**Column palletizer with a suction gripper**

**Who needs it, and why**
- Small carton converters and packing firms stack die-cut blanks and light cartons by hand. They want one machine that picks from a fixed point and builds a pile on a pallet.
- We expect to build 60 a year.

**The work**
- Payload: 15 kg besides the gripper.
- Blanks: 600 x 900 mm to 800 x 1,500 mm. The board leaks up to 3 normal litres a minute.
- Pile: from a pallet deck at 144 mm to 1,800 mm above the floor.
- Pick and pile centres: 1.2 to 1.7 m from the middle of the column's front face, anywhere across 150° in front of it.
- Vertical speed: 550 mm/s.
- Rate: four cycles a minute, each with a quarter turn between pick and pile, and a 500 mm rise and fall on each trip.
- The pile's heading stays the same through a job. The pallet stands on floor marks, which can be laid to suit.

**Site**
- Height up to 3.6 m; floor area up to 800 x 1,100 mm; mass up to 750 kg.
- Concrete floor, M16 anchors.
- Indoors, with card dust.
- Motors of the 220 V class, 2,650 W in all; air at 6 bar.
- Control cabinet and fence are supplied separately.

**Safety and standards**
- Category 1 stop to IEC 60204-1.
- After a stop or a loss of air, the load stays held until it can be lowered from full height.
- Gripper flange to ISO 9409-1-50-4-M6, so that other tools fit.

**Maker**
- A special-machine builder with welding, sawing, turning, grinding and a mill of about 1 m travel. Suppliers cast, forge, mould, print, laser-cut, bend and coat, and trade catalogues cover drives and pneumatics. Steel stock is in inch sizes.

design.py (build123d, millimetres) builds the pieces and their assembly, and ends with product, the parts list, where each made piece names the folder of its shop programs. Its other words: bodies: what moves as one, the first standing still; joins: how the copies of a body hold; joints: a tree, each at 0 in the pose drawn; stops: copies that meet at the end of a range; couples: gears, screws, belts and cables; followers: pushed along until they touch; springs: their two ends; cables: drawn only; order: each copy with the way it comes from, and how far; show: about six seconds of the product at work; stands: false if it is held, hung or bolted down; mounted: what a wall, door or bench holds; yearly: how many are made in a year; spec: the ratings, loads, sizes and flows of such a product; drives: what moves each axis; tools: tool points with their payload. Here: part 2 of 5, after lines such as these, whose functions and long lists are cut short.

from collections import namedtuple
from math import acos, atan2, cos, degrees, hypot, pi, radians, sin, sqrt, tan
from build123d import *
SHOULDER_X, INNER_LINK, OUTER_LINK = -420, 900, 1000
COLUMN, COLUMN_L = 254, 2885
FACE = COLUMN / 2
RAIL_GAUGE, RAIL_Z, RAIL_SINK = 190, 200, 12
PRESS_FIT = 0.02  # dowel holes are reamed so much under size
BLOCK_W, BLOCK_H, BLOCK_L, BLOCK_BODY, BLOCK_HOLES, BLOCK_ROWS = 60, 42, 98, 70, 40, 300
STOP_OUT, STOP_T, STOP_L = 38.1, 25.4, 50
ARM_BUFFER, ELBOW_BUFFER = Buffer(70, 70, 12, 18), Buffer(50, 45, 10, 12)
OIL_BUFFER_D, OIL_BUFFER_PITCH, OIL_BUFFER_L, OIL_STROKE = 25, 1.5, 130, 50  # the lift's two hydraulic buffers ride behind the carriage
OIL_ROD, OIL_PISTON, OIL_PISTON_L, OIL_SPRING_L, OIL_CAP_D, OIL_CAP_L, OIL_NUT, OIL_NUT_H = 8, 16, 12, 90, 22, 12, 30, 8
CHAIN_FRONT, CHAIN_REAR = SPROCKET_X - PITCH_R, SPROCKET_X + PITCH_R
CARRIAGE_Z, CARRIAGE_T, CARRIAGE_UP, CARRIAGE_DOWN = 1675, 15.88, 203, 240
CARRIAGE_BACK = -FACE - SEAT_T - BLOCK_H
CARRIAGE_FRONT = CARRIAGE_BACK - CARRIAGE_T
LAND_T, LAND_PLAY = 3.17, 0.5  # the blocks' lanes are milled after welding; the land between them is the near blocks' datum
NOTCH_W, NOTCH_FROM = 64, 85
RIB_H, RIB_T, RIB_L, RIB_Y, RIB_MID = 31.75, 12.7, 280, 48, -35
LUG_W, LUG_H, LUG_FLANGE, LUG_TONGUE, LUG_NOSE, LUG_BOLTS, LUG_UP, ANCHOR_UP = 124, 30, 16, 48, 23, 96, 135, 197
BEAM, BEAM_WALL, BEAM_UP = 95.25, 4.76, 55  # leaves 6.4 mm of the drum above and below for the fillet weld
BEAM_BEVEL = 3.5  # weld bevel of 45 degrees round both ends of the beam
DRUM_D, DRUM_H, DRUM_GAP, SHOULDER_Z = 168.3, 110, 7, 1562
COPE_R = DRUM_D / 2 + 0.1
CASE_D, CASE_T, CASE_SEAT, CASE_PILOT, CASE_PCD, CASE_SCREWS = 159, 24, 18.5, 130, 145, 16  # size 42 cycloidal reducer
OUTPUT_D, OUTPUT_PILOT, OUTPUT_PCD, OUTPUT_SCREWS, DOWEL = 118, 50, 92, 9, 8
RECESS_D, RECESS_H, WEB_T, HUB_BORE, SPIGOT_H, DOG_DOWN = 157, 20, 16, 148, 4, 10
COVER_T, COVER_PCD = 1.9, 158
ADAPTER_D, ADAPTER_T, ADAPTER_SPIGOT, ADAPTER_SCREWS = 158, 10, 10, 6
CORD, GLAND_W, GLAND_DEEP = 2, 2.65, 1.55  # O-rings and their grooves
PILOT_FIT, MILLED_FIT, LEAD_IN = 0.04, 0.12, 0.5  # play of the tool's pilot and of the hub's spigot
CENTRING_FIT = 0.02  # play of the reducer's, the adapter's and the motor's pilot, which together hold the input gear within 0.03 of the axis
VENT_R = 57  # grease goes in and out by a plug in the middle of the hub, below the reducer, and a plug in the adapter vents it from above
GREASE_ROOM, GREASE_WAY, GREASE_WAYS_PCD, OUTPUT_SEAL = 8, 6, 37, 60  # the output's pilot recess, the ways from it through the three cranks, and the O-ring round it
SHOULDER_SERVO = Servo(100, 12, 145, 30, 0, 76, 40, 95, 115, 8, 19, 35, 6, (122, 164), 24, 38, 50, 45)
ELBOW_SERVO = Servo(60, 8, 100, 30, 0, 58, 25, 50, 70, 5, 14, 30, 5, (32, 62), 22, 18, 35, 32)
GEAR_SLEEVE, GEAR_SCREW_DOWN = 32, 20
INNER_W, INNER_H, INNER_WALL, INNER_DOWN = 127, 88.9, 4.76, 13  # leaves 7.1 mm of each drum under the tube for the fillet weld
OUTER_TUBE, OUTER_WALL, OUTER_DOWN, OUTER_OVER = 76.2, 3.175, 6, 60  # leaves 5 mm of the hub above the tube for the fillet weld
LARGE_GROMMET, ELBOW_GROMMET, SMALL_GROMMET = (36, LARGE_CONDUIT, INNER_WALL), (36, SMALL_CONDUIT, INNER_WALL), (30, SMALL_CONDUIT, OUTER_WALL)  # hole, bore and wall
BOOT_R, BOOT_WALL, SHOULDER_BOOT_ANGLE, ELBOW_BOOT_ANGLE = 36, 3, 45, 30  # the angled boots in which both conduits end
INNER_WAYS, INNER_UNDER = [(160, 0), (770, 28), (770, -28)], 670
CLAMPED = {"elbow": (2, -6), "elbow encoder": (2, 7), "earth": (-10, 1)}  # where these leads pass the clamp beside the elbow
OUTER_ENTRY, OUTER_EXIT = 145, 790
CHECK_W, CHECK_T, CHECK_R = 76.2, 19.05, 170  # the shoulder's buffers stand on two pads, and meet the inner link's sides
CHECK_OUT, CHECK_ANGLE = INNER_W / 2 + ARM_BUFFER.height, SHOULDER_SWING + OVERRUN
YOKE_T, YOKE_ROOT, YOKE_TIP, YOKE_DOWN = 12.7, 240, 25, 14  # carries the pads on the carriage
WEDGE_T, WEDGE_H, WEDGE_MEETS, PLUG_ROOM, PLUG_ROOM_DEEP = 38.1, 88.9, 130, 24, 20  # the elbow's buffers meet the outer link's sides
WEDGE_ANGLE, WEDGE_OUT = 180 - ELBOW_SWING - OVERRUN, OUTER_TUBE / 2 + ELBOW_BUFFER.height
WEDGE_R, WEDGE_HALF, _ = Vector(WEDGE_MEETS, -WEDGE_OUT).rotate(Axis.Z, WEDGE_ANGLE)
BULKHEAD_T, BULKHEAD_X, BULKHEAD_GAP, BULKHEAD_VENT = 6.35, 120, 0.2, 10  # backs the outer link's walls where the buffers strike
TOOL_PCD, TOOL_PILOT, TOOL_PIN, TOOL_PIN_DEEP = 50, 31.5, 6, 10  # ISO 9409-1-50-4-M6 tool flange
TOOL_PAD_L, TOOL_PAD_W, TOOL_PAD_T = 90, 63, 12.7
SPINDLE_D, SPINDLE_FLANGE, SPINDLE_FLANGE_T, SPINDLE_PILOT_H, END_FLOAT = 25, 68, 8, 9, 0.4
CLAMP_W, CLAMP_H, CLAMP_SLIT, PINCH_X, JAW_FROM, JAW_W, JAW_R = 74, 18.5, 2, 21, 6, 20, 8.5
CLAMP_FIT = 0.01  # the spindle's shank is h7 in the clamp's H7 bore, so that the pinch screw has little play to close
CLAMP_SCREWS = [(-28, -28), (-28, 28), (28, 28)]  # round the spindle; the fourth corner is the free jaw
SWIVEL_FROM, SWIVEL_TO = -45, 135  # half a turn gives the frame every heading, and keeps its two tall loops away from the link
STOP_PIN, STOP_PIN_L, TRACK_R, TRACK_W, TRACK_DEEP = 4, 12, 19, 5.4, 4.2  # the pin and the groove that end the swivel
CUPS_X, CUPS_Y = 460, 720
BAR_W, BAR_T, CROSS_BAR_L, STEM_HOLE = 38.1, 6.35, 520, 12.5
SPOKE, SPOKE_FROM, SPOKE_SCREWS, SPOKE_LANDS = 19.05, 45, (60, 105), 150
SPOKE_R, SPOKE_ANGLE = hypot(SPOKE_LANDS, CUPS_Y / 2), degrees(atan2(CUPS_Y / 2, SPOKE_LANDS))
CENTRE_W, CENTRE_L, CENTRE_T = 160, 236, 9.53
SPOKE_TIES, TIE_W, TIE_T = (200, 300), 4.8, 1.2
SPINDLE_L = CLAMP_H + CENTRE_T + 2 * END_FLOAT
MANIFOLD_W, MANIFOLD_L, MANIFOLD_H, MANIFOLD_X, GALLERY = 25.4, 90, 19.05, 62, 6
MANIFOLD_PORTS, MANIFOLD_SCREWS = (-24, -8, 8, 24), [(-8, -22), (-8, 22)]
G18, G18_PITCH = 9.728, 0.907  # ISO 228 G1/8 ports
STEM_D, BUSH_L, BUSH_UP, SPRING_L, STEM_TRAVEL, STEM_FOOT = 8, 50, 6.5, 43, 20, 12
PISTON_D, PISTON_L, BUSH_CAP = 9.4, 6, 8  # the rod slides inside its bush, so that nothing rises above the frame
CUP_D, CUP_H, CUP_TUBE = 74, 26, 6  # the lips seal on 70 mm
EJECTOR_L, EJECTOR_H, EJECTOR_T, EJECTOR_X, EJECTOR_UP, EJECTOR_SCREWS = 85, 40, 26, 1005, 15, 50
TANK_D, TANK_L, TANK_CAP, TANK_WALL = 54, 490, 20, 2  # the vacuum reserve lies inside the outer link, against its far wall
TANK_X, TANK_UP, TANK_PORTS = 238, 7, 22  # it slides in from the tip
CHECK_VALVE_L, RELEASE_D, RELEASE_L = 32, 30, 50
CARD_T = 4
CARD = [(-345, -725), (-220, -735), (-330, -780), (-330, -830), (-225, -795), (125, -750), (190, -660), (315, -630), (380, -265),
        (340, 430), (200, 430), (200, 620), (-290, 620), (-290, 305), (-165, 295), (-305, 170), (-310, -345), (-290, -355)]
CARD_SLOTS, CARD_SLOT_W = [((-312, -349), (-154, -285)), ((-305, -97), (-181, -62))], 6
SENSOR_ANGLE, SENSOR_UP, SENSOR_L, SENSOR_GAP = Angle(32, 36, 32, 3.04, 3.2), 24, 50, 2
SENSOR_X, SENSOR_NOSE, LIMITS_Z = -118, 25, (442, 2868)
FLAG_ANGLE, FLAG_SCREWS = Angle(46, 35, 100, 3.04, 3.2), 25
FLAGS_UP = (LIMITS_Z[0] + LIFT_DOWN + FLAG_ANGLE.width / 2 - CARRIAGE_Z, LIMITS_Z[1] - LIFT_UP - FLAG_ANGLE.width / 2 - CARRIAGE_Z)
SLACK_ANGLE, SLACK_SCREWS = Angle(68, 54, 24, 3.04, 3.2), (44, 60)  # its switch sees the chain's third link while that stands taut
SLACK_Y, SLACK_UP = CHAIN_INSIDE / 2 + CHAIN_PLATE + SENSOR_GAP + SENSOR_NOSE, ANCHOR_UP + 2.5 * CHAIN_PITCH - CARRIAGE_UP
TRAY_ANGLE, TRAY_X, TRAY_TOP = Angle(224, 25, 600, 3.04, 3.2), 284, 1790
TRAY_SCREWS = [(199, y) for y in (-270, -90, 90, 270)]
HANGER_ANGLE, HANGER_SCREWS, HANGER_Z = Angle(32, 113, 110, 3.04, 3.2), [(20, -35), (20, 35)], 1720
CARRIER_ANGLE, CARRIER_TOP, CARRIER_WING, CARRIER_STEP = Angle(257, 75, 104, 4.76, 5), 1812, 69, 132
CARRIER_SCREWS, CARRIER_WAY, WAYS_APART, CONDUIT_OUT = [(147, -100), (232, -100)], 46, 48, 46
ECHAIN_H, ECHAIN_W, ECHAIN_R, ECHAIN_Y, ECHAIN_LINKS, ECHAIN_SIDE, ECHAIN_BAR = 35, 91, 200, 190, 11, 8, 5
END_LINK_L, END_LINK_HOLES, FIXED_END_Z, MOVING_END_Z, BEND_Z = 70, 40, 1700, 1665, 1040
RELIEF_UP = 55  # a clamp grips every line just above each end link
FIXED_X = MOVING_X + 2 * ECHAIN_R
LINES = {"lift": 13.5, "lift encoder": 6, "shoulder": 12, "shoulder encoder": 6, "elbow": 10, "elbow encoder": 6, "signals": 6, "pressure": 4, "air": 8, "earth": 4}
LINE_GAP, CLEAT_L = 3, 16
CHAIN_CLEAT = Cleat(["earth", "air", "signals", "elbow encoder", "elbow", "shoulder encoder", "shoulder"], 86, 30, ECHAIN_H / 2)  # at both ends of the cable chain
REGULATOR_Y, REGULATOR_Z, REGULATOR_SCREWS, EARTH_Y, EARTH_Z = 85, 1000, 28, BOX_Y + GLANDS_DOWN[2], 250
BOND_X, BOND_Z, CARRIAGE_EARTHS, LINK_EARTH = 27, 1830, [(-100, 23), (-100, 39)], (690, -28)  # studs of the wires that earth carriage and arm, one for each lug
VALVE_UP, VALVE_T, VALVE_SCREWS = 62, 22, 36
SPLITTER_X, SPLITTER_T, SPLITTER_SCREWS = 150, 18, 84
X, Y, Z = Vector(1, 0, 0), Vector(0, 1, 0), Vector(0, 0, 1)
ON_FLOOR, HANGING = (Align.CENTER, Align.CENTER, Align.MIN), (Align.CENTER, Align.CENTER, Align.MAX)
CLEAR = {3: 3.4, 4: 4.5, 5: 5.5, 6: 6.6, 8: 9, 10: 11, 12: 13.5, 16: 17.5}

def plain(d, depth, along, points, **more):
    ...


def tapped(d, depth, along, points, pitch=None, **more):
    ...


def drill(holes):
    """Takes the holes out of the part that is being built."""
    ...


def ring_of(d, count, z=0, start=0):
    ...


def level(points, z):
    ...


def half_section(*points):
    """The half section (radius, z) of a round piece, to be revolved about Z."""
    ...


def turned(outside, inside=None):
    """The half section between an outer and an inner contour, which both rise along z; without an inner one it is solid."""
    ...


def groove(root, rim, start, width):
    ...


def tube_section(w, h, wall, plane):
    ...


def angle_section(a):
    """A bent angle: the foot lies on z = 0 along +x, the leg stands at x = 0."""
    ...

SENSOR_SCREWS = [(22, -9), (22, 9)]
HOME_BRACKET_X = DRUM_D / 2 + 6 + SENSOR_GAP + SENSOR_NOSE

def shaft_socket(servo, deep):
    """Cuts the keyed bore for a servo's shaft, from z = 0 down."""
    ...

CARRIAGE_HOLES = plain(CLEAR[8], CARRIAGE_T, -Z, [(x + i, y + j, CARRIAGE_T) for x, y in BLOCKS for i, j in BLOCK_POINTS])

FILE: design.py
CARRIAGE_THREADS = [
    *tapped(10, CARRIAGE_T + LAND_T, -Z, [(s * LUG_BOLTS / 2, LUG_UP, CARRIAGE_T) for s in (-1, 1)]),
    *tapped(6, CARRIAGE_T, -Z, [(-ECHAIN_Y - y, CARRIER_TOP - x - CARRIAGE_Z, CARRIAGE_T) for x, y in CARRIER_SCREWS] + level(CARRIAGE_EARTHS, CARRIAGE_T)),
    *tapped(4, 10, -Z, [(s * VALVE_SCREWS / 2, VALVE_UP, CARRIAGE_T) for s in (-1, 1)], blind=True),
]
CARRIAGE_EDGE_THREADS = [
    *tapped(5, 11, -X, [(FACE, y + s * FLAG_SCREWS / 2, CARRIAGE_T / 2) for y in FLAGS_UP for s in (-1, 1)], blind=True),
    *tapped(4, 8, -Y, [(-SLACK_Y - x, CARRIAGE_UP, CARRIAGE_BACK - CHAIN_FRONT) for x in SLACK_SCREWS], blind=True),
]
LAND_HALF = (RAIL_GAUGE - BLOCK_W) / 2


def make_carriage_plate():
    with BuildPart() as plate:
        with BuildSketch(Plane.XY.offset(-LAND_T)):
            with Locations((0, (CARRIAGE_UP - CARRIAGE_DOWN) / 2)):
                RectangleRounded(COLUMN, CARRIAGE_UP + CARRIAGE_DOWN, 3)
            with Locations((0, NOTCH_FROM)):
                RectangleRounded(NOTCH_W, CARRIAGE_UP, 10, align=(Align.CENTER, Align.MIN), mode=Mode.SUBTRACT)
        extrude(amount=LAND_T + CARRIAGE_T)
        with Locations((LAND_HALF + FACE / 2, 0), (LAND_PLAY - LAND_HALF - FACE / 2, 0)):
            Box(FACE, 2 * COLUMN, LAND_T, align=HANGING, mode=Mode.SUBTRACT)
        drill(CARRIAGE_HOLES + CARRIAGE_THREADS + CARRIAGE_EDGE_THREADS)
    return plate.part


def make_carriage_rib():
    with BuildPart() as rib:
        Box(RIB_H, RIB_T, RIB_L)
    return rib.part


STRIKER_L = 2 * RIB_Y - RIB_T - 0.5
STRIKER_HOLES = tapped(OIL_BUFFER_D, STOP_T, -Z, [(0, 0, STOP_T / 2)], pitch=OIL_BUFFER_PITCH)


def make_striker():
    with BuildPart() as striker:
        Box(STOP_OUT, STRIKER_L, STOP_T)
        drill(STRIKER_HOLES)
    return striker.part


# The lift buffer's nose is z = 0, and its rod stands out along +z.
OIL_TIP, OIL_PISTON_END = OIL_STROKE + OIL_CAP_L, -2 * OIL_PISTON_L
OIL_FLOOR = OIL_PISTON_END - OIL_SPRING_L


def make_lift_buffer():
    r, guide, chamber = OIL_BUFFER_D / 2, OIL_ROD / 2 + 0.04, OIL_PISTON / 2 + 0.04
    with BuildPart() as body:
        revolve(half_section((0, -OIL_BUFFER_L), (r - 1, -OIL_BUFFER_L), (r, 1 - OIL_BUFFER_L), (r, -1), (r - 1, 0), (guide, 0), (guide, -OIL_PISTON_L),
                             (chamber, -OIL_PISTON_L), (chamber, OIL_FLOOR), (0, OIL_FLOOR)), Axis.Z)
        with Locations((0, 0, -OIL_BUFFER_L)), GridLocations(2 * OIL_BUFFER_D - 3, 0, 2, 1):
            Box(OIL_BUFFER_D, OIL_BUFFER_D, 10, align=ON_FLOOR, mode=Mode.SUBTRACT)  # spanner flats
    return body.part


def make_buffer_rod():
    rod, cap = OIL_ROD / 2, OIL_CAP_D / 2
    with BuildPart() as plunger:
        revolve(turned([(OIL_PISTON / 2, OIL_PISTON_END), (OIL_PISTON / 2, -OIL_PISTON_L), (rod, -OIL_PISTON_L), (rod, OIL_STROKE), (cap, OIL_STROKE), (cap, OIL_TIP - 2), (cap - 2, OIL_TIP)]), Axis.Z)
    return plunger.part


def make_buffer_spring():
    with BuildPart() as spring:
        with Locations((0, 0, OIL_FLOOR)):
            Cylinder(OIL_PISTON / 2 - 0.5, OIL_SPRING_L, align=ON_FLOOR)
            Cylinder(OIL_PISTON / 2 - 1.9, OIL_SPRING_L, align=ON_FLOOR, mode=Mode.SUBTRACT)
    return spring.part


# The lug's origin lies on the carriage plate's front, and its tongue reaches into the notch.
LUG_HOLES = plain(CLEAR[10], LUG_FLANGE, X, [(-LUG_FLANGE, s * LUG_BOLTS / 2, 0) for s in (-1, 1)])
LUG_EYE = plain(17, LUG_H, -Z, [(CHAIN_FRONT - CARRIAGE_FRONT, 0, LUG_H / 2)])


def lug_outline():
    wing, tongue = LUG_W / 2, LUG_TONGUE / 2
    with BuildSketch() as outline:
        Polygon((-LUG_FLANGE, -wing), (0, -wing), (0, -tongue), (LUG_NOSE, -tongue), (LUG_NOSE, tongue), (0, tongue), (0, wing), (-LUG_FLANGE, wing), align=None)
        fillet([v for v in outline.vertices() if abs(v.X) < 1 and abs(v.Y) < tongue + 1], 7)
        fillet([v for v in outline.vertices() if v.X in (-LUG_FLANGE, LUG_NOSE)], 3)
    return outline.sketch


def make_chain_lug():
    with BuildPart() as lug:
        extrude(lug_outline(), LUG_H / 2, both=True)
        drill(LUG_HOLES + LUG_EYE)
    return lug.part


# Beam and link tubes run along +x from the axis of the drum that they are coped to.
def cope_start(width):
    """Where a coped tube is sawn, so that its horns keep a land."""
    return round(sqrt(COPE_R**2 - (width / 2 - 1) ** 2), 1)


BEAM_FROM, BEAM_TO = cope_start(BEAM - 2 * BEAM_BEVEL), CARRIAGE_FRONT - SHOULDER_X
BEAM_HOLES = [
    *tapped(4, BEAM_WALL, Z, [(HOME_BRACKET_X + x, y, -BEAM / 2) for x, y in SENSOR_SCREWS]),
    *plain(6, BEAM_WALL, Z, [(BEAM_TO - 30, 0, -BEAM / 2)]),  # weld vent
    *tapped(4, BEAM_WALL, -Y, [(SPLITTER_X + s * SPLITTER_SCREWS / 2, BEAM / 2, 0) for s in (-1, 1)]),
]


def make_shoulder_beam():
    cope = [(COPE_R, BEAM / 2 - BEAM_BEVEL), (COPE_R + BEAM_BEVEL, BEAM / 2)]
    with BuildPart() as beam:
        extrude(tube_section(BEAM, BEAM, BEAM_WALL, Plane.YZ.offset(BEAM_FROM)), BEAM_TO - BEAM_FROM)
        chamfer([edge for end in beam.faces().filter_by(Plane.YZ) for edge in end.outer_wire().edges()], BEAM_BEVEL)
        revolve(turned([(r, -z) for r, z in cope[::-1]] + cope), Axis.Z, mode=Mode.SUBTRACT)
        drill(BEAM_HOLES)
    return beam.part


# The yoke lies about the shoulder's axis, and its root on the carriage.
def make_stop_yoke():
    inner, outer = (Vector(-CHECK_R - s * CHECK_W / 2, CHECK_OUT + CHECK_T).rotate(Axis.Z, -CHECK_ANGLE) for s in (-1, 1))
    side = [(BEAM_TO, YOKE_ROOT / 2), (outer.X + YOKE_TIP, outer.Y), (outer.X, outer.Y), (inner.X, inner.Y)]
    with BuildPart() as yoke:
        with BuildSketch():
            Polygon(*side, *[(x, -y) for x, y in side[::-1]], align=None)
        extrude(amount=-YOKE_T)
    return yoke.part


CHECK_HOLES = tapped(ARM_BUFFER.stud, CHECK_T, -Z, [(0, 0, 0)])


def make_shoulder_stop():
    with BuildPart() as stop:
        Box(CHECK_W, CHECK_W, CHECK_T, align=HANGING)
        drill(CHECK_HOLES)
    return stop.part


# ================================================================ arm joints
# The housing's underside is z = 0, for the reducer too.
HOUSING_LOWER_THREADS = tapped(6, 14, Z, ring_of(CASE_PCD, CASE_SCREWS, CASE_SEAT), blind=True)
HOUSING_UPPER_THREADS = tapped(6, 13, -Z, ring_of(CASE_PCD, ADAPTER_SCREWS, DRUM_H - ADAPTER_T), blind=True)
DRUM_R, CASE_ROOM, PILOT_R, ADAPTER_SEAT = DRUM_D / 2, CASE_D / 2 + 0.5, (CASE_PILOT - CENTRING_FIT) / 2, DRUM_H - ADAPTER_T
BORE_R = CASE_PILOT / 2  # one H7 bore, finished after welding, centres both the reducer and the motor's adapter
SEAL_RAMP, SEAL_RAMP_L = 0.8, 2  # leads the O-rings into the bore
HOUSING_OUTSIDE = [(DRUM_R - 1, 0), (DRUM_R, 1), (DRUM_R, DRUM_H - 1), (DRUM_R - 1, DRUM_H)]


def housing_inside(stock=0):
    seat, top, more = CASE_SEAT - stock, ADAPTER_SEAT + stock, stock * SEAL_RAMP_L / SEAL_RAMP
    return [(CASE_ROOM + LEAD_IN, 0), (CASE_ROOM - stock, LEAD_IN + stock), (CASE_ROOM - stock, seat), (BORE_R + SEAL_RAMP, seat), (BORE_R - stock, CASE_SEAT + SEAL_RAMP_L + more),
            (BORE_R - stock, ADAPTER_SEAT - SEAL_RAMP_L - more), (BORE_R + SEAL_RAMP, top), (ADAPTER_D / 2, top), (ADAPTER_D / 2, DRUM_H - LEAD_IN), (ADAPTER_D / 2 + LEAD_IN, DRUM_H)]


def make_joint_housing():
    with BuildPart() as housing:
        revolve(turned(HOUSING_OUTSIDE, housing_inside()), Axis.Z)
        drill(HOUSING_LOWER_THREADS + HOUSING_UPPER_THREADS)
    return housing.part


# The hub's top is z = 0, and its home dog stands on +x.
DOWEL_AT = ring_of(OUTPUT_PCD, 1, start=180 / OUTPUT_SCREWS)[0][:2]
HUB_HOLES = plain(CLEAR[10], WEB_T, Z, ring_of(OUTPUT_PCD, OUTPUT_SCREWS, -RECESS_H - WEB_T))
HUB_DOWEL_HOLE = plain(DOWEL + 0.03, WEB_T, -Z, level([DOWEL_AT], -RECESS_H), reamed=True)
HUB_COVER_THREADS = tapped(5, 11, Z, ring_of(COVER_PCD, 4, -DRUM_H, 45), blind=True)
HUB_DOG_THREAD = tapped(6, (DRUM_D - RECESS_D) / 2 + 0.2, -X, [(DRUM_D / 2, 0, -DOG_DOWN)])
SPIGOT_R, SPIGOT_TOP, WEB_UNDER = (OUTPUT_PILOT - MILLED_FIT) / 2, SPIGOT_H - RECESS_H, -RECESS_H - WEB_T
HUB_GREASE_PORT = tapped(8, SPIGOT_TOP - WEB_UNDER, Z, [(0, 0, WEB_UNDER)], pitch=1)
HUB_OUTSIDE = [(DRUM_R - LEAD_IN, -DRUM_H), (DRUM_R, LEAD_IN - DRUM_H), (DRUM_R, -1), (DRUM_R - 1, 0)]
HUB_HOLLOW = [(HUB_BORE / 2 + LEAD_IN, -DRUM_H), (HUB_BORE / 2, LEAD_IN - DRUM_H), (HUB_BORE / 2, WEB_UNDER), (0, WEB_UNDER)]
HUB_SPIGOT = [(0, SPIGOT_TOP), (SPIGOT_R - LEAD_IN, SPIGOT_TOP), (SPIGOT_R, SPIGOT_TOP - LEAD_IN), (SPIGOT_R, -RECESS_H)]
HUB_RECESS = [(RECESS_D / 2, -RECESS_H), (RECESS_D / 2, -LEAD_IN), (RECESS_D / 2 + LEAD_IN, 0)]


def make_joint_hub():
    with BuildPart() as hub:
        revolve(turned(HUB_OUTSIDE, HUB_HOLLOW + HUB_SPIGOT + HUB_RECESS), Axis.Z)
        drill(HUB_HOLES + HUB_DOWEL_HOLE + HUB_COVER_THREADS + HUB_DOG_THREAD + HUB_GREASE_PORT)
    return hub.part


COVER_HOLES = plain(CLEAR[5], COVER_T, Z, ring_of(COVER_PCD, 4, -COVER_T, 45))


def make_hub_cover():
    with BuildPart() as cover:
        Cylinder(DRUM_D / 2, COVER_T, align=HANGING)
        drill(COVER_HOLES)
    return cover.part


# The adapter's motor face is z = 0.
ADAPTER_HOLES = plain(CLEAR[6], ADAPTER_T, -Z, ring_of(CASE_PCD, ADAPTER_SCREWS))
ADAPTER_H, ADAPTER_RIM = ADAPTER_T + ADAPTER_SPIGOT, ADAPTER_D / 2 - 0.2
GREASE_VENT = tapped(8, ADAPTER_H, -Z, [(0, VENT_R, 0)], pitch=1)
ADAPTER_SEAL, CASE_SEAL = -ADAPTER_T - 5.5, CASE_SEAT + 10


def adapter_outside(stock=0):
    return [(PILOT_R - 1, -ADAPTER_H), (PILOT_R + stock, 1 + stock - ADAPTER_H), (PILOT_R + stock, -ADAPTER_T), (ADAPTER_RIM - LEAD_IN, -ADAPTER_T), (ADAPTER_RIM, LEAD_IN - ADAPTER_T),
            (ADAPTER_RIM, -LEAD_IN), (ADAPTER_RIM - LEAD_IN, 0)]


def seal_groove(z):
    """An O-ring's groove in a pilot of the housing's bore."""
    return groove(CASE_PILOT / 2 - GLAND_DEEP, BORE_R, z - GLAND_W / 2, GLAND_W)


def adapter_inside(servo, stock=0):
    """The bore for the motor's pilot, and the recess for its O-ring."""
    bore = servo.pilot / 2
    return [(bore + LEAD_IN, -ADAPTER_H), (bore - stock, LEAD_IN + stock - ADAPTER_H), (bore - stock, -GLAND_DEEP - 0.3 - stock), (bore + 0.3, -GLAND_DEEP), (bore + GLAND_W, -GLAND_DEEP), (bore + GLAND_W, 0)]


def adapter_threads(servo):
    return tapped(servo.screw, 12, -Z, ring_of(servo.pcd, 4, start=45), blind=True)


def make_motor_adapter(servo):
    with BuildPart() as adapter:
        revolve(turned(adapter_outside(), adapter_inside(servo)), Axis.Z)
        revolve(seal_groove(ADAPTER_SEAL), Axis.Z, mode=Mode.SUBTRACT)
        drill(ADAPTER_HOLES + GREASE_VENT + adapter_threads(servo))
    return adapter.part


def make_shoulder_adapter():
    return make_motor_adapter(SHOULDER_SERVO)


def make_elbow_adapter():
    return make_motor_adapter(ELBOW_SERVO)


CASE_UNDER, OUTPUT_FACE, REDUCER_TOP = CASE_SEAT - CASE_T, -DRUM_GAP - RECESS_H, 38.5
CASE_HOLES = plain(CLEAR[6], CASE_T, Z, ring_of(CASE_PCD, CASE_SCREWS, CASE_UNDER))
OUTPUT_THREADS = tapped(10, 18, Z, ring_of(OUTPUT_PCD, OUTPUT_SCREWS, OUTPUT_FACE), blind=True)


def make_reducer_case():
    bore = OUTPUT_D / 2 + 0.04
    with BuildPart() as case:
        revolve(half_section((bore, -16), (PILOT_R, -16), (PILOT_R, CASE_UNDER), (CASE_D / 2, CASE_UNDER), (CASE_D / 2, CASE_SEAT), (PILOT_R, CASE_SEAT),
                             (PILOT_R, REDUCER_TOP - 1), (PILOT_R - 1, REDUCER_TOP), (bore, REDUCER_TOP), (bore, 17.04), (bore + 4, 17.04), (bore + 4, -4.04), (bore, -4.04)), Axis.Z)
        revolve(seal_groove(CASE_SEAL), Axis.Z, mode=Mode.SUBTRACT)
        drill(CASE_HOLES)
    return case.part


def make_reducer_output():
    """The carrier, with the cycloid discs between its two main bearings."""
    r = OUTPUT_D / 2
    with BuildPart() as output:
        revolve(half_section((0, OUTPUT_FACE + GREASE_ROOM), (OUTPUT_PILOT / 2, OUTPUT_FACE + GREASE_ROOM), (OUTPUT_PILOT / 2, OUTPUT_FACE + 1), (OUTPUT_PILOT / 2 + 1, OUTPUT_FACE), (r, OUTPUT_FACE),
                             (r, -4), (r + 4, -4), (r + 4, 17), (r, 17), (r, REDUCER_TOP), (12.5, REDUCER_TOP), (12.5, 8), (0, 8)), Axis.Z)
        revolve(groove(OUTPUT_SEAL / 2, OUTPUT_SEAL / 2 + GLAND_W, OUTPUT_FACE, GLAND_DEEP), Axis.Z, mode=Mode.SUBTRACT)
        drill(OUTPUT_THREADS + plain(DOWEL, 10, Z, level([DOWEL_AT], OUTPUT_FACE), blind=True))
        drill(plain(GREASE_WAY, REDUCER_TOP - OUTPUT_FACE, Z, ring_of(GREASE_WAYS_PCD, 3, OUTPUT_FACE)))  # the grease's way past cranks, discs and main bearings
    return output.part


def gear_threads(servo):
    return tapped(6, (GEAR_SLEEVE - servo.shaft) / 2 + 1, Y, [(0, -GEAR_SLEEVE / 2, -GEAR_SCREW_DOWN)])


def make_input_gear(servo):
    with BuildPart() as gear:
        revolve(half_section((0, -7), (GEAR_SLEEVE / 2, -7), (GEAR_SLEEVE / 2, -42), (10, -48), (10, -74), (12, -74), (12, -94), (11, -95), (0, -95)), Axis.Z)
        shaft_socket(servo, servo.shaft_l)
        drill(gear_threads(servo))
    return gear.part


# ================================================================ links
INNER_TUBE_HOLES = plain(LARGE_GROMMET[0], INNER_WALL, -Z, level(INNER_WAYS, INNER_H / 2))
INNER_EARTH_THREAD = tapped(6, INNER_WALL, -Z, [(*LINK_EARTH, INNER_H / 2)])
INNER_UNDER_HOLES = plain(LARGE_GROMMET[0], INNER_WALL, Z, [(INNER_UNDER, 0, -INNER_H / 2)])  # for the elbow switch's cable


def make_inner_tube():
    with BuildPart() as tube:
        extrude(tube_section(INNER_W, INNER_H, INNER_WALL, Plane.YZ.offset(cope_start(INNER_W))), INNER_LINK - 2 * cope_start(INNER_W))
        with Locations((0, 0), (INNER_LINK, 0)):
            Cylinder(COPE_R, INNER_H, mode=Mode.SUBTRACT)
        drill(INNER_TUBE_HOLES + INNER_EARTH_THREAD + INNER_UNDER_HOLES)
    return tube.part


# The wedge hangs from z = 0, and its narrow side faces the elbow, on +x.
WEDGE_BUFFER_DOWN, WEDGE_SENSOR_DOWN = (DRUM_H - INNER_DOWN - INNER_H + DRUM_GAP + down for down in (OUTER_DOWN + OUTER_TUBE / 2, DOG_DOWN))
WEDGE_BUFFERS = [hole for s in (-1, 1) for hole in tapped(ELBOW_BUFFER.stud, 14, (-s * Y).rotate(Axis.Z, -s * WEDGE_ANGLE), [(0, s * WEDGE_HALF, -WEDGE_BUFFER_DOWN)], blind=True)]
WEDGE_SENSOR = tapped(12, WEDGE_T - PLUG_ROOM_DEEP, -X, [(WEDGE_T / 2, 0, -WEDGE_SENSOR_DOWN)], pitch=1)
WEDGE_PLUG_ROOM = plain(PLUG_ROOM, PLUG_ROOM_DEEP, X, [(-WEDGE_T / 2, 0, -WEDGE_SENSOR_DOWN)], blind=True)


def make_elbow_stop():
    half, taper = WEDGE_T / 2, WEDGE_T / 2 * tan(radians(WEDGE_ANGLE))
    with BuildPart() as wedge:
        with BuildSketch(Plane.XY.offset(-WEDGE_H)):
            Polygon((half, taper - WEDGE_HALF), (half, WEDGE_HALF - taper), (-half, WEDGE_HALF + taper), (-half, -WEDGE_HALF - taper), align=None)
        extrude(amount=WEDGE_H)
        drill(WEDGE_BUFFERS + WEDGE_PLUG_ROOM)
        drill(WEDGE_SENSOR)
    return wedge.part


def make_link_bulkhead():
    side = OUTER_TUBE - 2 * (OUTER_WALL + BULKHEAD_GAP)
    with BuildPart() as bulkhead:
        with BuildSketch():
            RectangleRounded(side, side, OUTER_WALL + 1)
            Circle(BULKHEAD_VENT / 2, mode=Mode.SUBTRACT)
        extrude(amount=BULKHEAD_T)
    return bulkhead.part


OUTER_TOP_HOLES = plain(SMALL_GROMMET[0], OUTER_WALL, -Z, [(x, 0, OUTER_TUBE / 2) for x in (OUTER_ENTRY, OUTER_EXIT)])
OUTER_UNDER_HOLES = [
    *plain(SMALL_GROMMET[0], OUTER_WALL, Z, [(OUTER_EXIT, 0, -OUTER_TUBE / 2)]),
    *plain(TOOL_PILOT + 0.5, OUTER_WALL, Z, [(OUTER_LINK, 0, -OUTER_TUBE / 2)]),
    *plain(CLEAR[6], OUTER_WALL, Z, [(OUTER_LINK + x, y, z) for x, y, z in ring_of(TOOL_PCD, 4, -OUTER_TUBE / 2, 45)]),
]
OUTER_SIDE_THREADS = tapped(3, OUTER_WALL, Y, [(EJECTOR_X + s * EJECTOR_SCREWS / 2, -OUTER_TUBE / 2, EJECTOR_UP + 12) for s in (-1, 1)])

TANK_SCREWS = (TANK_CAP / 2, TANK_L - TANK_CAP / 2)
OUTER_TANK_HOLES = plain(CLEAR[6], OUTER_WALL, -Y, [(TANK_X + x, OUTER_TUBE / 2, TANK_UP) for x in TANK_SCREWS])


def make_outer_tube():
    with BuildPart() as tube:
        extrude(tube_section(OUTER_TUBE, OUTER_TUBE, OUTER_WALL, Plane.YZ.offset(cope_start(OUTER_TUBE))), OUTER_LINK + OUTER_OVER - cope_start(OUTER_TUBE))
        Cylinder(COPE_R, OUTER_TUBE, mode=Mode.SUBTRACT)
        drill(OUTER_TOP_HOLES + OUTER_UNDER_HOLES + OUTER_SIDE_THREADS + OUTER_TANK_HOLES)
    return tube.part


# ================================================================ tool
TOOL_PAD_HOLES = tapped(6, TOOL_PAD_T, Z, ring_of(TOOL_PCD, 4, start=45))
TOOL_PAD_BORE = plain(TOOL_PILOT, TOOL_PAD_T, Z, [(0, 0, 0)], sink=TOOL_PILOT + 2 * LEAD_IN, reamed=True)
TOOL_PAD_PIN = plain(TOOL_PIN, TOOL_PIN_DEEP, Z, ring_of(TOOL_PCD, 1), blind=True, reamed=True)  # for the locating pin of other tools


def make_tool_pad():
    with BuildPart() as pad:
        with BuildSketch():
            RectangleRounded(TOOL_PAD_L, TOOL_PAD_W, 3)
        extrude(amount=TOOL_PAD_T)
        drill(TOOL_PAD_HOLES + TOOL_PAD_BORE + TOOL_PAD_PIN)
    return pad.part


# The spindle's origin lies on the tool pad's face.
SPINDLE_END = -SPINDLE_FLANGE_T - SPINDLE_L
SPINDLE_R, SPINDLE_PILOT_R = (SPINDLE_D - CLAMP_FIT) / 2, (TOOL_PILOT - PILOT_FIT) / 2
SPINDLE_HOLES = plain(CLEAR[6], SPINDLE_FLANGE_T, Z, ring_of(TOOL_PCD, 4, -SPINDLE_FLANGE_T, 45), sink=13.8)
SPINDLE_THREAD = tapped(10, 24, Z, [(0, 0, SPINDLE_END)], blind=True)
STOP_PIN_HOLE = plain(STOP_PIN - PRESS_FIT, SPINDLE_FLANGE_T, -Z, [(-TRACK_R, 0, 0)], reamed=True)
SPINDLE_OUTSIDE = [(SPINDLE_R - 1, SPINDLE_END), (SPINDLE_R, SPINDLE_END + 1), (SPINDLE_R, -SPINDLE_FLANGE_T), (SPINDLE_FLANGE / 2 - LEAD_IN, -SPINDLE_FLANGE_T),
                   (SPINDLE_FLANGE / 2, LEAD_IN - SPINDLE_FLANGE_T), (SPINDLE_FLANGE / 2, -LEAD_IN), (SPINDLE_FLANGE / 2 - LEAD_IN, 0),
                   (SPINDLE_PILOT_R, 0), (SPINDLE_PILOT_R, SPINDLE_PILOT_H - 1), (SPINDLE_PILOT_R - 1, SPINDLE_PILOT_H)]


def make_tool_spindle():
    with BuildPart() as spindle:
        revolve(turned(SPINDLE_OUTSIDE), Axis.Z)
        drill(SPINDLE_HOLES + SPINDLE_THREAD + STOP_PIN_HOLE)
    return spindle.part


CLAMP_BORE = plain(SPINDLE_D, CLAMP_H, -Z, [(0, 0, CLAMP_H)], sink=SPINDLE_D + 2 * LEAD_IN, reamed=True)
CLAMP_THREADS = tapped(6, CLAMP_H, -Z, level(CLAMP_SCREWS, CLAMP_H))
PINCH_HOLE = plain(CLEAR[6], JAW_W - CLAMP_SLIT / 2, Y, [(PINCH_X, -JAW_W, CLAMP_H / 2)])
PINCH_THREAD = tapped(6, 16, Y, [(PINCH_X, CLAMP_SLIT / 2, CLAMP_H / 2)], blind=True)


def clamp_outline():
    half = CLAMP_W / 2
    with BuildSketch() as outline:
        Polygon((-half, -half), (JAW_FROM, -half), (JAW_FROM, -JAW_W), (half, -JAW_W), (half, half), (-half, half), align=None)
        corners = outline.vertices().sort_by_distance((0, 0, 0))
        fillet(corners[1:], 4)
        fillet(outline.vertices().sort_by_distance((0, 0, 0))[0], JAW_R)
    return outline.sketch


def clamp_track():
    """The stop pin's groove; its ends meet the pin at both ends of the swivel."""
    play = degrees((TRACK_W - STOP_PIN) / 2 / TRACK_R)
    with BuildSketch(Plane.XY.offset(CLAMP_H)) as track:
        with BuildLine(mode=Mode.PRIVATE) as way:
            CenterArc((0, 0), TRACK_R, 180 - SWIVEL_TO + play, SWIVEL_TO - SWIVEL_FROM - 2 * play)
        SlotArc(way.edge(), TRACK_W)
    return track.sketch


def make_tool_clamp():
    with BuildPart() as clamp:
        extrude(clamp_outline(), CLAMP_H)
        extrude(clamp_track(), TRACK_DEEP, dir=-Z, mode=Mode.SUBTRACT)
        Box(CLAMP_W, CLAMP_SLIT, CLAMP_H, align=(Align.MIN, Align.CENTER, Align.MIN), mode=Mode.SUBTRACT)
        drill(CLAMP_BORE + CLAMP_THREADS)
        drill(PINCH_HOLE + PINCH_THREAD)
    return clamp.part


# The top of the suction frame is z = 0.
SPOKE_ANGLES = (SPOKE_ANGLE, 180 - SPOKE_ANGLE, 180 + SPOKE_ANGLE, -SPOKE_ANGLE)
CENTRE_SPOKE_HOLES = plain(CLEAR[6], CENTRE_T, -Z, [ring_of(2 * r, 1, start=a)[0] for a in SPOKE_ANGLES for r in SPOKE_SCREWS])
CENTRE_CLAMP_HOLES = plain(CLEAR[6], CENTRE_T, Z, level(CLAMP_SCREWS, -CENTRE_T))
CENTRE_THREADS = tapped(4, CENTRE_T, -Z, [(MANIFOLD_X + x, y, 0) for x, y in MANIFOLD_SCREWS])


def make_centre_plate():
    with BuildPart() as plate:
        with BuildSketch():
            RectangleRounded(CENTRE_W, CENTRE_L, 20)
            Circle(SPINDLE_D / 2 + 0.5, mode=Mode.SUBTRACT)
        extrude(amount=-CENTRE_T)
        drill(CENTRE_SPOKE_HOLES + CENTRE_CLAMP_HOLES + CENTRE_THREADS)
    return plate.part


SPOKE_TO = round(SPOKE_R + 12)
SPOKE_HOLES = tapped(6, SPOKE, -Z, [(r, 0, 0) for r in (*SPOKE_SCREWS, SPOKE_R)])


def make_spoke():
    with BuildPart() as spoke:
        with Locations((SPOKE_FROM, 0)):
            Box(SPOKE_TO - SPOKE_FROM, SPOKE, SPOKE, align=(Align.MIN, Align.CENTER, Align.MAX))
        drill(SPOKE_HOLES)
    return spoke.part


def make_cable_tie():
    """Drawn round a spoke, whose top is z = 0, and the tube that lies on it."""
    half = SPOKE / 2
    with BuildPart() as tie:
        with BuildSketch(Plane.YZ):
            Polygon((-half, -SPOKE), (half, -SPOKE), (half, 0), (CUP_TUBE / 3, CUP_TUBE), (-CUP_TUBE / 3, CUP_TUBE), (-half, 0), align=None)
            inside = Face(faces()[0].outer_wire())
            offset(amount=TIE_T)
            add(inside, mode=Mode.SUBTRACT)
        extrude(amount=TIE_W / 2, both=True)
        with Locations((0, half, -half)):
            Box(TIE_W + 3, 5, 7, align=(Align.CENTER, Align.MIN, Align.CENTER))  # its head
    return tie.part


CROSS_BAR_HOLES = plain(CLEAR[6], BAR_T, -Z, [(s * SPOKE_LANDS, 0, 0) for s in (-1, 1)])
LONG_BAR_L = CUPS_Y + BAR_W


def stem_holes(span):
    return plain(STEM_HOLE, BAR_T, -Z, [(s * span / 2, 0, 0) for s in (-1, 1)])


def make_cross_bar():
    with BuildPart() as bar:
        Box(CROSS_BAR_L, BAR_W, BAR_T, align=HANGING)
        drill(CROSS_BAR_HOLES + stem_holes(CUPS_X))
    return bar.part


def make_long_bar():
    with BuildPart() as bar:
        Box(LONG_BAR_L, BAR_W, BAR_T, align=HANGING)
        drill(stem_holes(CUPS_Y))
    return bar.part


MANIFOLD_HOLES = plain(CLEAR[4], MANIFOLD_H, -Z, level(MANIFOLD_SCREWS, MANIFOLD_H))
MANIFOLD_ENDS = [hole for s in (-1, 1) for hole in tapped(G18, 9, -s * Y, [(0, s * MANIFOLD_L / 2, MANIFOLD_H / 2)], pitch=G18_PITCH, blind=True)]
MANIFOLD_GALLERY = [hole for s in (-1, 1) for hole in plain(GALLERY, MANIFOLD_L / 2, -s * Y, [(0, s * MANIFOLD_L / 2, MANIFOLD_H / 2)])]
MANIFOLD_OUTLETS = tapped(5, 8.5, -X, [(MANIFOLD_W / 2, y, MANIFOLD_H / 2) for y in MANIFOLD_PORTS], blind=True)


def make_vacuum_manifold():
    with BuildPart() as manifold:
        Box(MANIFOLD_W, MANIFOLD_L, MANIFOLD_H, align=ON_FLOOR)
        drill(MANIFOLD_GALLERY + MANIFOLD_HOLES)
        drill(MANIFOLD_ENDS + MANIFOLD_OUTLETS)
    return manifold.part


# The sprung stem: the top of its bush is z = 0.
STEM_PORT, PISTON_END = tapped(5, BUSH_CAP, -Z, [(0, 0, 0)]), -BUSH_CAP - STEM_TRAVEL - PISTON_L


def make_stem_bush():
    guide, chamber = STEM_D / 2 + 0.04, PISTON_D / 2 + 0.04
    with BuildPart() as bush:
        revolve(half_section((0, 0), (6, 0), (6, -BUSH_L), (guide, -BUSH_L), (guide, PISTON_END), (chamber, PISTON_END), (chamber, -BUSH_CAP), (0, -BUSH_CAP)), Axis.Z)
        drill(STEM_PORT)
    return bush.part


STEM_COLLAR = -BUSH_L - SPRING_L
STEM_THREAD = tapped(G18, 8, Z, [(0, 0, STEM_COLLAR - STEM_FOOT)], pitch=G18_PITCH)


def make_stem_rod():
    end, top = STEM_COLLAR - STEM_FOOT, PISTON_END + PISTON_L
    with BuildPart() as rod:
        revolve(half_section((2, end), (7, end), (7, STEM_COLLAR), (STEM_D / 2, STEM_COLLAR), (STEM_D / 2, PISTON_END), (PISTON_D / 2, PISTON_END), (PISTON_D / 2, top), (2, top)), Axis.Z)
        drill(STEM_THREAD)
    return rod.part


def make_stem_spring():
    with BuildPart() as spring:
        Cylinder(5.3, SPRING_L, align=ON_FLOOR)
        Cylinder(4.4, SPRING_L, align=ON_FLOOR, mode=Mode.SUBTRACT)
    return spring.part


def make_suction_cup():
    lip = CUP_D / 2
    with BuildPart() as cup:
        with BuildSketch(Plane.XZ) as section:
            Polygon((2.5, 6), (2.5, -16), (lip - 10, -18), (lip - 2, -CUP_H), (lip, -CUP_H), (lip, 2 - CUP_H), (lip - 6, -16), (lip - 7, -4), (8, -4), (8, 0), (G18 / 2, 0), (G18 / 2, 6), align=None)
            fillet(section.vertices().sort_by_distance((lip - 7, -4, 0))[0], 7)
        revolve(axis=Axis.Z)
    return cup.part


def make_carton_blank():
    with BuildPart() as card:
        with BuildSketch():
            Polygon(*CARD, align=None)
            for start, end in CARD_SLOTS:
                SlotCenterPoint((Vector(start) + Vector(end)) / 2, end, CARD_SLOT_W, mode=Mode.SUBTRACT)
        extrude(amount=-CARD_T)
    return card.part


# ================================================================ pneumatics
def make_fitting(thread, tube, length):
    """A straight push-in fitting; its shoulder is z = 0."""
    with BuildPart() as fitting:
        Cylinder(thread / 2, 2 + thread / 2.5, align=HANGING)
        with BuildSketch():
            RegularPolygon(tube / 2 + 3, 6, major_radius=False)
        extrude(amount=6)
        Cylinder(tube / 2 + 2.6, length, align=ON_FLOOR)
        Cylinder(thread / 4, 2 * length, mode=Mode.SUBTRACT)
        with Locations((0, 0, 4)):
            Cylinder(tube / 2, length, align=ON_FLOOR, mode=Mode.SUBTRACT)
    return fitting.part


FILTER_L, SWITCH_L, SILENCER_L, LARGE_FITTING, SMALL_FITTING = 45, 40, 68, 20, 16
ANGLE_FITTING_UP, ANGLE_FITTING_L = 10, 20  # low enough to pass under the outer link


def make_angle_fitting():
    """Its shoulder is z = 0, and its tube leaves along +x."""
    with BuildPart() as fitting:
        Cylinder(2.5, 4, align=HANGING)
        extrude(hexagon(8), 4)
        Cylinder(4, ANGLE_FITTING_UP, align=ON_FLOOR)
        with Locations(Plane((-5, 0, ANGLE_FITTING_UP), z_dir=X)):
            Cylinder(CUP_TUBE / 2 + 2.2, ANGLE_FITTING_L + 5, align=ON_FLOOR)
        with Locations(Plane((-2, 0, ANGLE_FITTING_UP), z_dir=X)):
            Cylinder(CUP_TUBE / 2, ANGLE_FITTING_L + 2, align=ON_FLOOR, mode=Mode.SUBTRACT)
        Cylinder(1.25, 2 * ANGLE_FITTING_UP, mode=Mode.SUBTRACT)
    return fitting.part


def make_vacuum_filter():
    with BuildPart() as body:
        revolve(half_section((2.5, -6), (G18 / 2, -6), (G18 / 2, 0), (8.5, 0), (8.5, FILTER_L - 12), (6.5, FILTER_L - 12), (6.5, FILTER_L), (4, FILTER_L),
                             (4, FILTER_L - 14), (7, FILTER_L - 14), (7, 3), (2.5, 3)), Axis.Z)
    return body.part


def make_pressure_switch():
    with BuildPart() as switch:
        revolve(half_section((0, 2), (1.5, 2), (1.5, -6), (G18 / 2, -6), (G18 / 2, 0), (8, 0), (8, SWITCH_L - 10), (4, SWITCH_L - 10), (4, SWITCH_L), (0, SWITCH_L)), Axis.Z)
    return switch.part


# The ejector lies on z = 0: air comes in at -x, leaves at +x, and draws from -y.
EJECTOR_HOLES = plain(CLEAR[3], EJECTOR_T, -Z, [(s * EJECTOR_SCREWS / 2, 12, EJECTOR_T) for s in (-1, 1)])
EJECTOR_PORTS = [*tapped(G18, 8, X, [(-EJECTOR_L / 2, 0, EJECTOR_T / 2)], pitch=G18_PITCH), *tapped(G18, 8, Y, [(-20, -EJECTOR_H / 2, EJECTOR_T / 2)], pitch=G18_PITCH)]
EJECTOR_EXHAUST = tapped(13.157, 10, -X, [(EJECTOR_L / 2, 0, EJECTOR_T / 2)], pitch=1.337)  # G1/4


def make_ejector():
    with BuildPart() as ejector:
        with BuildSketch(Plane.YZ):
            with Locations((0, EJECTOR_T / 2)):
                RectangleRounded(EJECTOR_H, EJECTOR_T, 3)
        extrude(amount=EJECTOR_L / 2, both=True)
        drill(EJECTOR_HOLES + EJECTOR_PORTS + EJECTOR_EXHAUST)
        drill(plain(4, EJECTOR_L, X, [EJECTOR_PORTS[0].at]))
        drill(plain(6, EJECTOR_H / 2 + 2.5, Y, [EJECTOR_PORTS[1].at]))
    return ejector.part


def make_silencer():
    with BuildPart() as silencer:
        revolve(half_section((4, -8), (13.157 / 2, -8), (13.157 / 2, 0), (11, 0), (11, 12), (12.5, 14), (12.5, SILENCER_L - 2), (10.5, SILENCER_L), (0, SILENCER_L),
                             (0, SILENCER_L - 3), (9.5, SILENCER_L - 3), (9.5, 15), (4, 15)), Axis.Z)
        with Locations([(0, 0, z) for z in (25, 40, 55)]), PolarLocations(11, 6):
            Box(6, 5, 10, mode=Mode.SUBTRACT)
    return silencer.part


# The reservoir lies along +x from its inner end, and its fixing holes face +y.
TANK_THREADS = tapped(6, 11, -Y, [(x, TANK_D / 2, 0) for x in TANK_SCREWS], blind=True)
TANK_OUTLETS = tapped(G18, 9, -X, [(TANK_L, s * TANK_PORTS / 2, 0) for s in (-1, 1)], pitch=G18_PITCH)
TANK_RELEASE = tapped(G18, 9, X, [(0, 0, 0)], pitch=G18_PITCH)


def make_vacuum_reservoir():
    with BuildPart() as tank:
        with BuildSketch(Plane.YZ, Plane.YZ.offset(TANK_L - TANK_CAP)):
            RectangleRounded(TANK_D, TANK_D, 6)
        extrude(amount=TANK_CAP)
        with BuildSketch(Plane.YZ.offset(TANK_CAP)):
            Circle(TANK_D / 2 - 0.2)
            Circle(TANK_D / 2 - TANK_WALL, mode=Mode.SUBTRACT)
        extrude(amount=TANK_L - 2 * TANK_CAP)
        drill([hole for port in TANK_OUTLETS + TANK_RELEASE for hole in plain(6, TANK_CAP, port.along, [port.at])])
        drill(TANK_THREADS + TANK_OUTLETS + TANK_RELEASE)
    return tank.part


def make_release_valve():
    """Its shoulder is z = 0. It lets air in through the gauze round its neck, and its M8 socket ends the coil."""
    r = RELEASE_D / 2
    with BuildPart() as valve:
        revolve(half_section((0, 6), (2, 6), (2, -6), (G18 / 2, -6), (G18 / 2, 0), (8, 0), (8, 14), (r, 14), (r, RELEASE_L - 8), (4, RELEASE_L - 8), (4, RELEASE_L), (0, RELEASE_L)), Axis.Z)
        extrude(hexagon(17), 5)
        Cylinder(2, 6, align=ON_FLOOR, mode=Mode.SUBTRACT)
    return valve.part


VALVE_HOLES = plain(CLEAR[4], VALVE_T, -Z, [(s * VALVE_SCREWS / 2, 0, VALVE_T) for s in (-1, 1)])
VALVE_PORTS, VALVE_COIL, VALVE_H, PLUG_L = (-9, 9), 75, 35, 20
VALVE_SOCKET = tapped(8, 8, X, [(-VALVE_COIL, 0, VALVE_T / 2)], pitch=1)


def make_air_valve():
    with BuildPart() as valve:
        Box(64, VALVE_H, VALVE_T, align=ON_FLOOR)
        with Locations((0, 0, 2)):
            Box(2 * VALVE_COIL, 18, VALVE_T - 4, align=ON_FLOOR)
        with Locations((-56, 0), (56, 0)):
            Box(28, 30, VALVE_T, align=ON_FLOOR)  # the two coils
        with Locations([Plane((x, -VALVE_H / 2, VALVE_T / 2), z_dir=-Y) for x in VALVE_PORTS]):
            Cylinder(6.5, 10, align=ON_FLOOR)
            Cylinder(4, 24, mode=Mode.SUBTRACT)
        with Locations((0, -8, VALVE_T / 2)):
            Box(18, 4, 4, mode=Mode.SUBTRACT)
        with Locations((0, 2, VALVE_T)):
            Cylinder(3.5, 4, align=HANGING, mode=Mode.SUBTRACT)  # exhaust
        drill(VALVE_HOLES + VALVE_SOCKET)
    return valve.part


def make_valve_plug():
    with BuildPart() as plug:
        revolve(turned([(4, -6), (4, 0), (5, 0), (5, 12), (3.5, PLUG_L)]), Axis.Z)
    return plug.part


REGULATOR_HOLES, REGULATOR_OUT, REGULATOR_PORT = plain(CLEAR[5], 4, -Z, [(s * REGULATOR_SCREWS / 2, 35, 4) for s in (-1, 1)]), 28, 36
BRANCH, BRANCH_X, BRANCH_UP = 22, -32, 24  # the block at its outlet: the tube leaves upward, and the pressure switch hangs below
BRANCH_PORT = tapped(G18, 8, Y, [(BRANCH_X, -BRANCH / 2, REGULATOR_OUT)], pitch=G18_PITCH)


def make_air_regulator():
    with BuildPart() as regulator:
        with Locations((0, 12)):
            Box(42, 64, 4, align=ON_FLOOR)
        Box(42, 36, 2 * REGULATOR_OUT - 6, align=ON_FLOOR)
        with Locations(Plane((0, 0, REGULATOR_OUT), z_dir=-Y)):
            Cylinder(19, 95, align=ON_FLOOR)  # bowl
            Cylinder(4, 108, align=ON_FLOOR)  # drain
            Cylinder(9, 52, align=HANGING)  # knob
        Cylinder(18, 2 * REGULATOR_OUT + 6, align=ON_FLOOR)  # gauge
        with Locations(Plane((0, 0, REGULATOR_OUT), z_dir=X)):
            Cylinder(7, REGULATOR_PORT, align=ON_FLOOR)
        with Locations(Plane((REGULATOR_PORT - 7, 0, REGULATOR_OUT), z_dir=-Y)):
            Cylinder(6.5, 24, align=ON_FLOOR)  # the inlet turns down, away from the cable chain
            Cylinder(3.8, 24, align=ON_FLOOR, mode=Mode.SUBTRACT)
        with Locations(Plane((BRANCH_X, 0, REGULATOR_OUT), x_dir=X, z_dir=Y)):
            Box(BRANCH, BRANCH, BRANCH)
            Cylinder(6.5, BRANCH_UP, align=ON_FLOOR)
            Cylinder(4, 2 * BRANCH_UP, mode=Mode.SUBTRACT)
        with Locations(Plane((BRANCH_X, 0, REGULATOR_OUT), z_dir=X)):
            Cylinder(3, REGULATOR_PORT - BRANCH_X - 5, align=ON_FLOOR, mode=Mode.SUBTRACT)
        drill(REGULATOR_HOLES + BRANCH_PORT)
    return regulator.part


# ================================================================ brackets
SENSOR_BRACKET_HOLES = plain(CLEAR[4], SENSOR_ANGLE.t, -Z, level(SENSOR_SCREWS, SENSOR_ANGLE.t))


def make_sensor_bracket():
    with BuildPart() as bracket:
        extrude(angle_section(SENSOR_ANGLE), SENSOR_ANGLE.width / 2, both=True)
        drill(SENSOR_BRACKET_HOLES + plain(12.5, SENSOR_ANGLE.t, X, [(0, 0, SENSOR_UP)]))
    return bracket.part


SLACK_BRACKET_HOLES = plain(CLEAR[4], SLACK_ANGLE.t, -Z, [(x, 0, SLACK_ANGLE.t) for x in SLACK_SCREWS])


def make_slack_bracket():
    with BuildPart() as bracket:
        extrude(angle_section(SLACK_ANGLE), SLACK_ANGLE.width / 2, both=True)
        drill(SLACK_BRACKET_HOLES + plain(12.5, SLACK_ANGLE.t, X, [(0, 0, SLACK_UP)]))
    return bracket.part


FLAG_X = SENSOR_X - SENSOR_NOSE - SENSOR_GAP
FLAG_HOLES = plain(CLEAR[5], FLAG_ANGLE.t, -Z, [(FLAG_X - CARRIAGE_FRONT - CARRIAGE_T / 2, s * FLAG_SCREWS / 2, FLAG_ANGLE.t) for s in (-1, 1)])


def make_limit_flag():
    with BuildPart() as flag:
        extrude(angle_section(FLAG_ANGLE), FLAG_ANGLE.width / 2, both=True)
        drill(FLAG_HOLES)
    return flag.part


HANGER_X = FIXED_X + ECHAIN_H / 2
TRAY_HOLES = plain(CLEAR[6], TRAY_ANGLE.t, Z, level(TRAY_SCREWS, 0))
TRAY_HANGER_HOLES = plain(CLEAR[6], TRAY_ANGLE.t, -Z, [(TRAY_X - HANGER_X - x, TRAY_TOP - TRAY_ANGLE.width / 2 - HANGER_Z + y, TRAY_ANGLE.t) for x, y in HANGER_SCREWS])


def make_chain_tray():
    with BuildPart() as tray:
        extrude(angle_section(TRAY_ANGLE), TRAY_ANGLE.width / 2, both=True)
        drill(TRAY_HOLES + TRAY_HANGER_HOLES)
    return tray.part


HANGER_HOLES = plain(CLEAR[6], HANGER_ANGLE.t, -Z, level(HANGER_SCREWS, HANGER_ANGLE.t))
HANGER_LINK_HOLES, HANGER_CLEAT_HOLES = (plain(CLEAR[5], HANGER_ANGLE.t, -X, [(HANGER_ANGLE.t, HANGER_Z - z, ECHAIN_Y - FACE - TRAY_ANGLE.t + s * apart / 2) for s in (-1, 1)])
                                         for z, apart in ((FIXED_END_Z, END_LINK_HOLES), (FIXED_END_Z + RELIEF_UP, CHAIN_CLEAT.screws)))


def make_chain_hanger():
    with BuildPart() as hanger:
        extrude(angle_section(HANGER_ANGLE), HANGER_ANGLE.width / 2, both=True)
        drill(HANGER_HOLES + HANGER_LINK_HOLES + HANGER_CLEAT_HOLES)
    return hanger.part


# The carrier's foot hangs down the carriage's front, and its leg is the shelf for the conduit.
CARRIER_HOLES = plain(CLEAR[6], CARRIER_ANGLE.t, Z, level(CARRIER_SCREWS, 0))
CARRIER_LINK_HOLES, CARRIER_CLEAT_HOLES = (plain(CLEAR[5], CARRIER_ANGLE.t, Z, [(CARRIER_TOP - z, s * apart / 2, 0) for s in (-1, 1)])
                                           for z, apart in ((MOVING_END_Z, END_LINK_HOLES), (MOVING_END_Z + RELIEF_UP, CHAIN_CLEAT.screws)))
CARRIER_WAYS = [*plain(LARGE_GROMMET[0], CARRIER_ANGLE.t, X, [(0, 0, CONDUIT_OUT)]), *plain(LARGE_GROMMET[0], CARRIER_ANGLE.t, Z, [(CARRIER_WAY, s * WAYS_APART / 2, 0) for s in (-1, 1)])]


def make_cable_carrier():
    with BuildPart() as carrier:
        extrude(angle_section(CARRIER_ANGLE), CARRIER_ANGLE.width / 2, both=True)
        with Locations((CARRIER_STEP, -CARRIER_ANGLE.width / 2)):
            Box(CARRIER_ANGLE.foot - CARRIER_STEP, CARRIER_WING, CARRIER_ANGLE.t, align=(Align.MIN, Align.MAX, Align.MIN))
        drill(CARRIER_HOLES + CARRIER_LINK_HOLES + CARRIER_CLEAT_HOLES + CARRIER_WAYS)
    return carrier.part


# ================================================================ electrics
END_LINK_THREADS = tapped(5, ECHAIN_BAR, -X, [(ECHAIN_H / 2, s * END_LINK_HOLES / 2, 0) for s in (-1, 1)])


def make_end_link():
    with BuildPart() as link:
        with BuildSketch():
            RectangleRounded(ECHAIN_H, ECHAIN_W, 2)
            Rectangle(ECHAIN_H - 2 * ECHAIN_BAR, ECHAIN_W - 2 * ECHAIN_SIDE, mode=Mode.SUBTRACT)
        extrude(amount=END_LINK_L / 2, both=True)
        with Locations((-ECHAIN_H / 2, 0)):
            Box(2 * ECHAIN_BAR, ECHAIN_W - 2 * ECHAIN_SIDE, END_LINK_L - 30, mode=Mode.SUBTRACT)
        drill(END_LINK_THREADS)
    return link.part


def make_chain_bend():
    """The links in the cable chain's bend, which travels half as far as the carriage."""
    step = 180 / ECHAIN_LINKS
    with BuildPart() as bend:
        with BuildSketch(Plane.XY.offset(ECHAIN_W / 2 - ECHAIN_SIDE), Plane.XY.offset(-ECHAIN_W / 2)):
            with PolarLocations(ECHAIN_R * cos(radians(step / 2)), ECHAIN_LINKS, 180 + step / 2, 180):
                SlotCenterToCenter(2 * ECHAIN_R * sin(radians(step / 2)), ECHAIN_H - 3, rotation=90)
            with PolarLocations(ECHAIN_R, ECHAIN_LINKS + 1, 180, 180 + step):
                Circle(ECHAIN_H / 2)
                Circle(5, mode=Mode.SUBTRACT)
        extrude(amount=ECHAIN_SIDE)
        for side in (-1, 1):
            with PolarLocations(ECHAIN_R * cos(radians(step / 2)) + side * (ECHAIN_H / 2 - 4), ECHAIN_LINKS, 180 + step / 2, 180):
                Box(4, 16, ECHAIN_W - 2)
    return bend.part


def make_grommet(hole, bore, wall):
    with BuildPart() as grommet:
        revolve(half_section((bore / 2, 2), (hole / 2 + 2, 2), (hole / 2 + 3, 0), (hole / 2, 0), (hole / 2, -wall), (hole / 2 + 2, -wall), (hole / 2, -wall - 2.5), (bore / 2, -wall - 2.5)), Axis.Z)
    return grommet.part


def make_conduit_boot(hole, bore, wall, angle):
    """A grommet with a sleeve that leans toward +x."""
    with BuildPart() as boot:
        add(make_grommet(hole, bore, wall))
        with BuildSketch(Plane.XY.offset(2)):
            Circle(bore / 2 + BOOT_WALL)
            Circle(bore / 2, mode=Mode.SUBTRACT)
        revolve(axis=Axis((BOOT_R, 0, 2), Y), revolution_arc=angle)
    return boot.part


def make_cable_clamp():
    with BuildPart() as clamp:
        add(make_grommet(LARGE_GROMMET[0], 0, INNER_WALL))
        for line, place in CLAMPED.items():
            with Locations(place):
                Cylinder(LINES[line] / 2, 4 * INNER_WALL, mode=Mode.SUBTRACT)
    return clamp.part


def make_buffer(b):
    ease = b.d / 15
    with BuildPart() as buffer:
        revolve(turned([(b.stud / 2, -b.stud_l), (b.stud / 2, 0), (b.d / 2, 0), (b.d / 2, b.height - ease), (b.d / 2 - ease, b.height)]), Axis.Z)
    return buffer.part


def make_proximity_switch():
    """Its sensing face is z = 0, and its M8 socket ends the barrel."""
    with BuildPart() as switch:
        Cylinder(6, SENSOR_L, align=ON_FLOOR)
        Cylinder(4.5, SENSOR_L + 8, align=ON_FLOOR)
    return switch.part


CLIP_HOLES = plain(CLEAR[4], 1.5, -Z, [(0, 0, 1.5)])
CLIP_EYE = (9, 0, 6)


def make_cable_clip():
    with BuildPart() as clip:
        Box(12, 10, 1.5, align=ON_FLOOR)
        with Locations((CLIP_EYE[0], 0)):
            Box(8, 10, 12.5, align=ON_FLOOR)
            with Locations((0, 0, 1.2)):
                Box(5.4, 10, 10, align=ON_FLOOR, mode=Mode.SUBTRACT)
        drill(CLIP_HOLES)
    return clip.part


def lane(cleat, line):
    """How far a line lies from the cleat's middle."""
    widths = [LINES[name] + LINE_GAP for name in cleat.lines]
    k = cleat.lines.index(line)
    return sum(widths[:k]) + widths[k] / 2 - sum(widths) / 2


def cleat_holes(cleat):
    return plain(CLEAR[5], cleat.height, -Z, [(s * cleat.screws / 2, 0, cleat.height) for s in (-1, 1)])


def make_cable_cleat(c):
    with BuildPart() as cleat:
        with BuildSketch():
            SlotCenterToCenter(c.screws, CLEAT_L)
        extrude(amount=c.height)
        drill(cleat_holes(c) + [hole for line in c.lines for hole in plain(LINES[line], CLEAT_L, Y, [(lane(c, line), -CLEAT_L / 2, c.up)])])
    return cleat.part
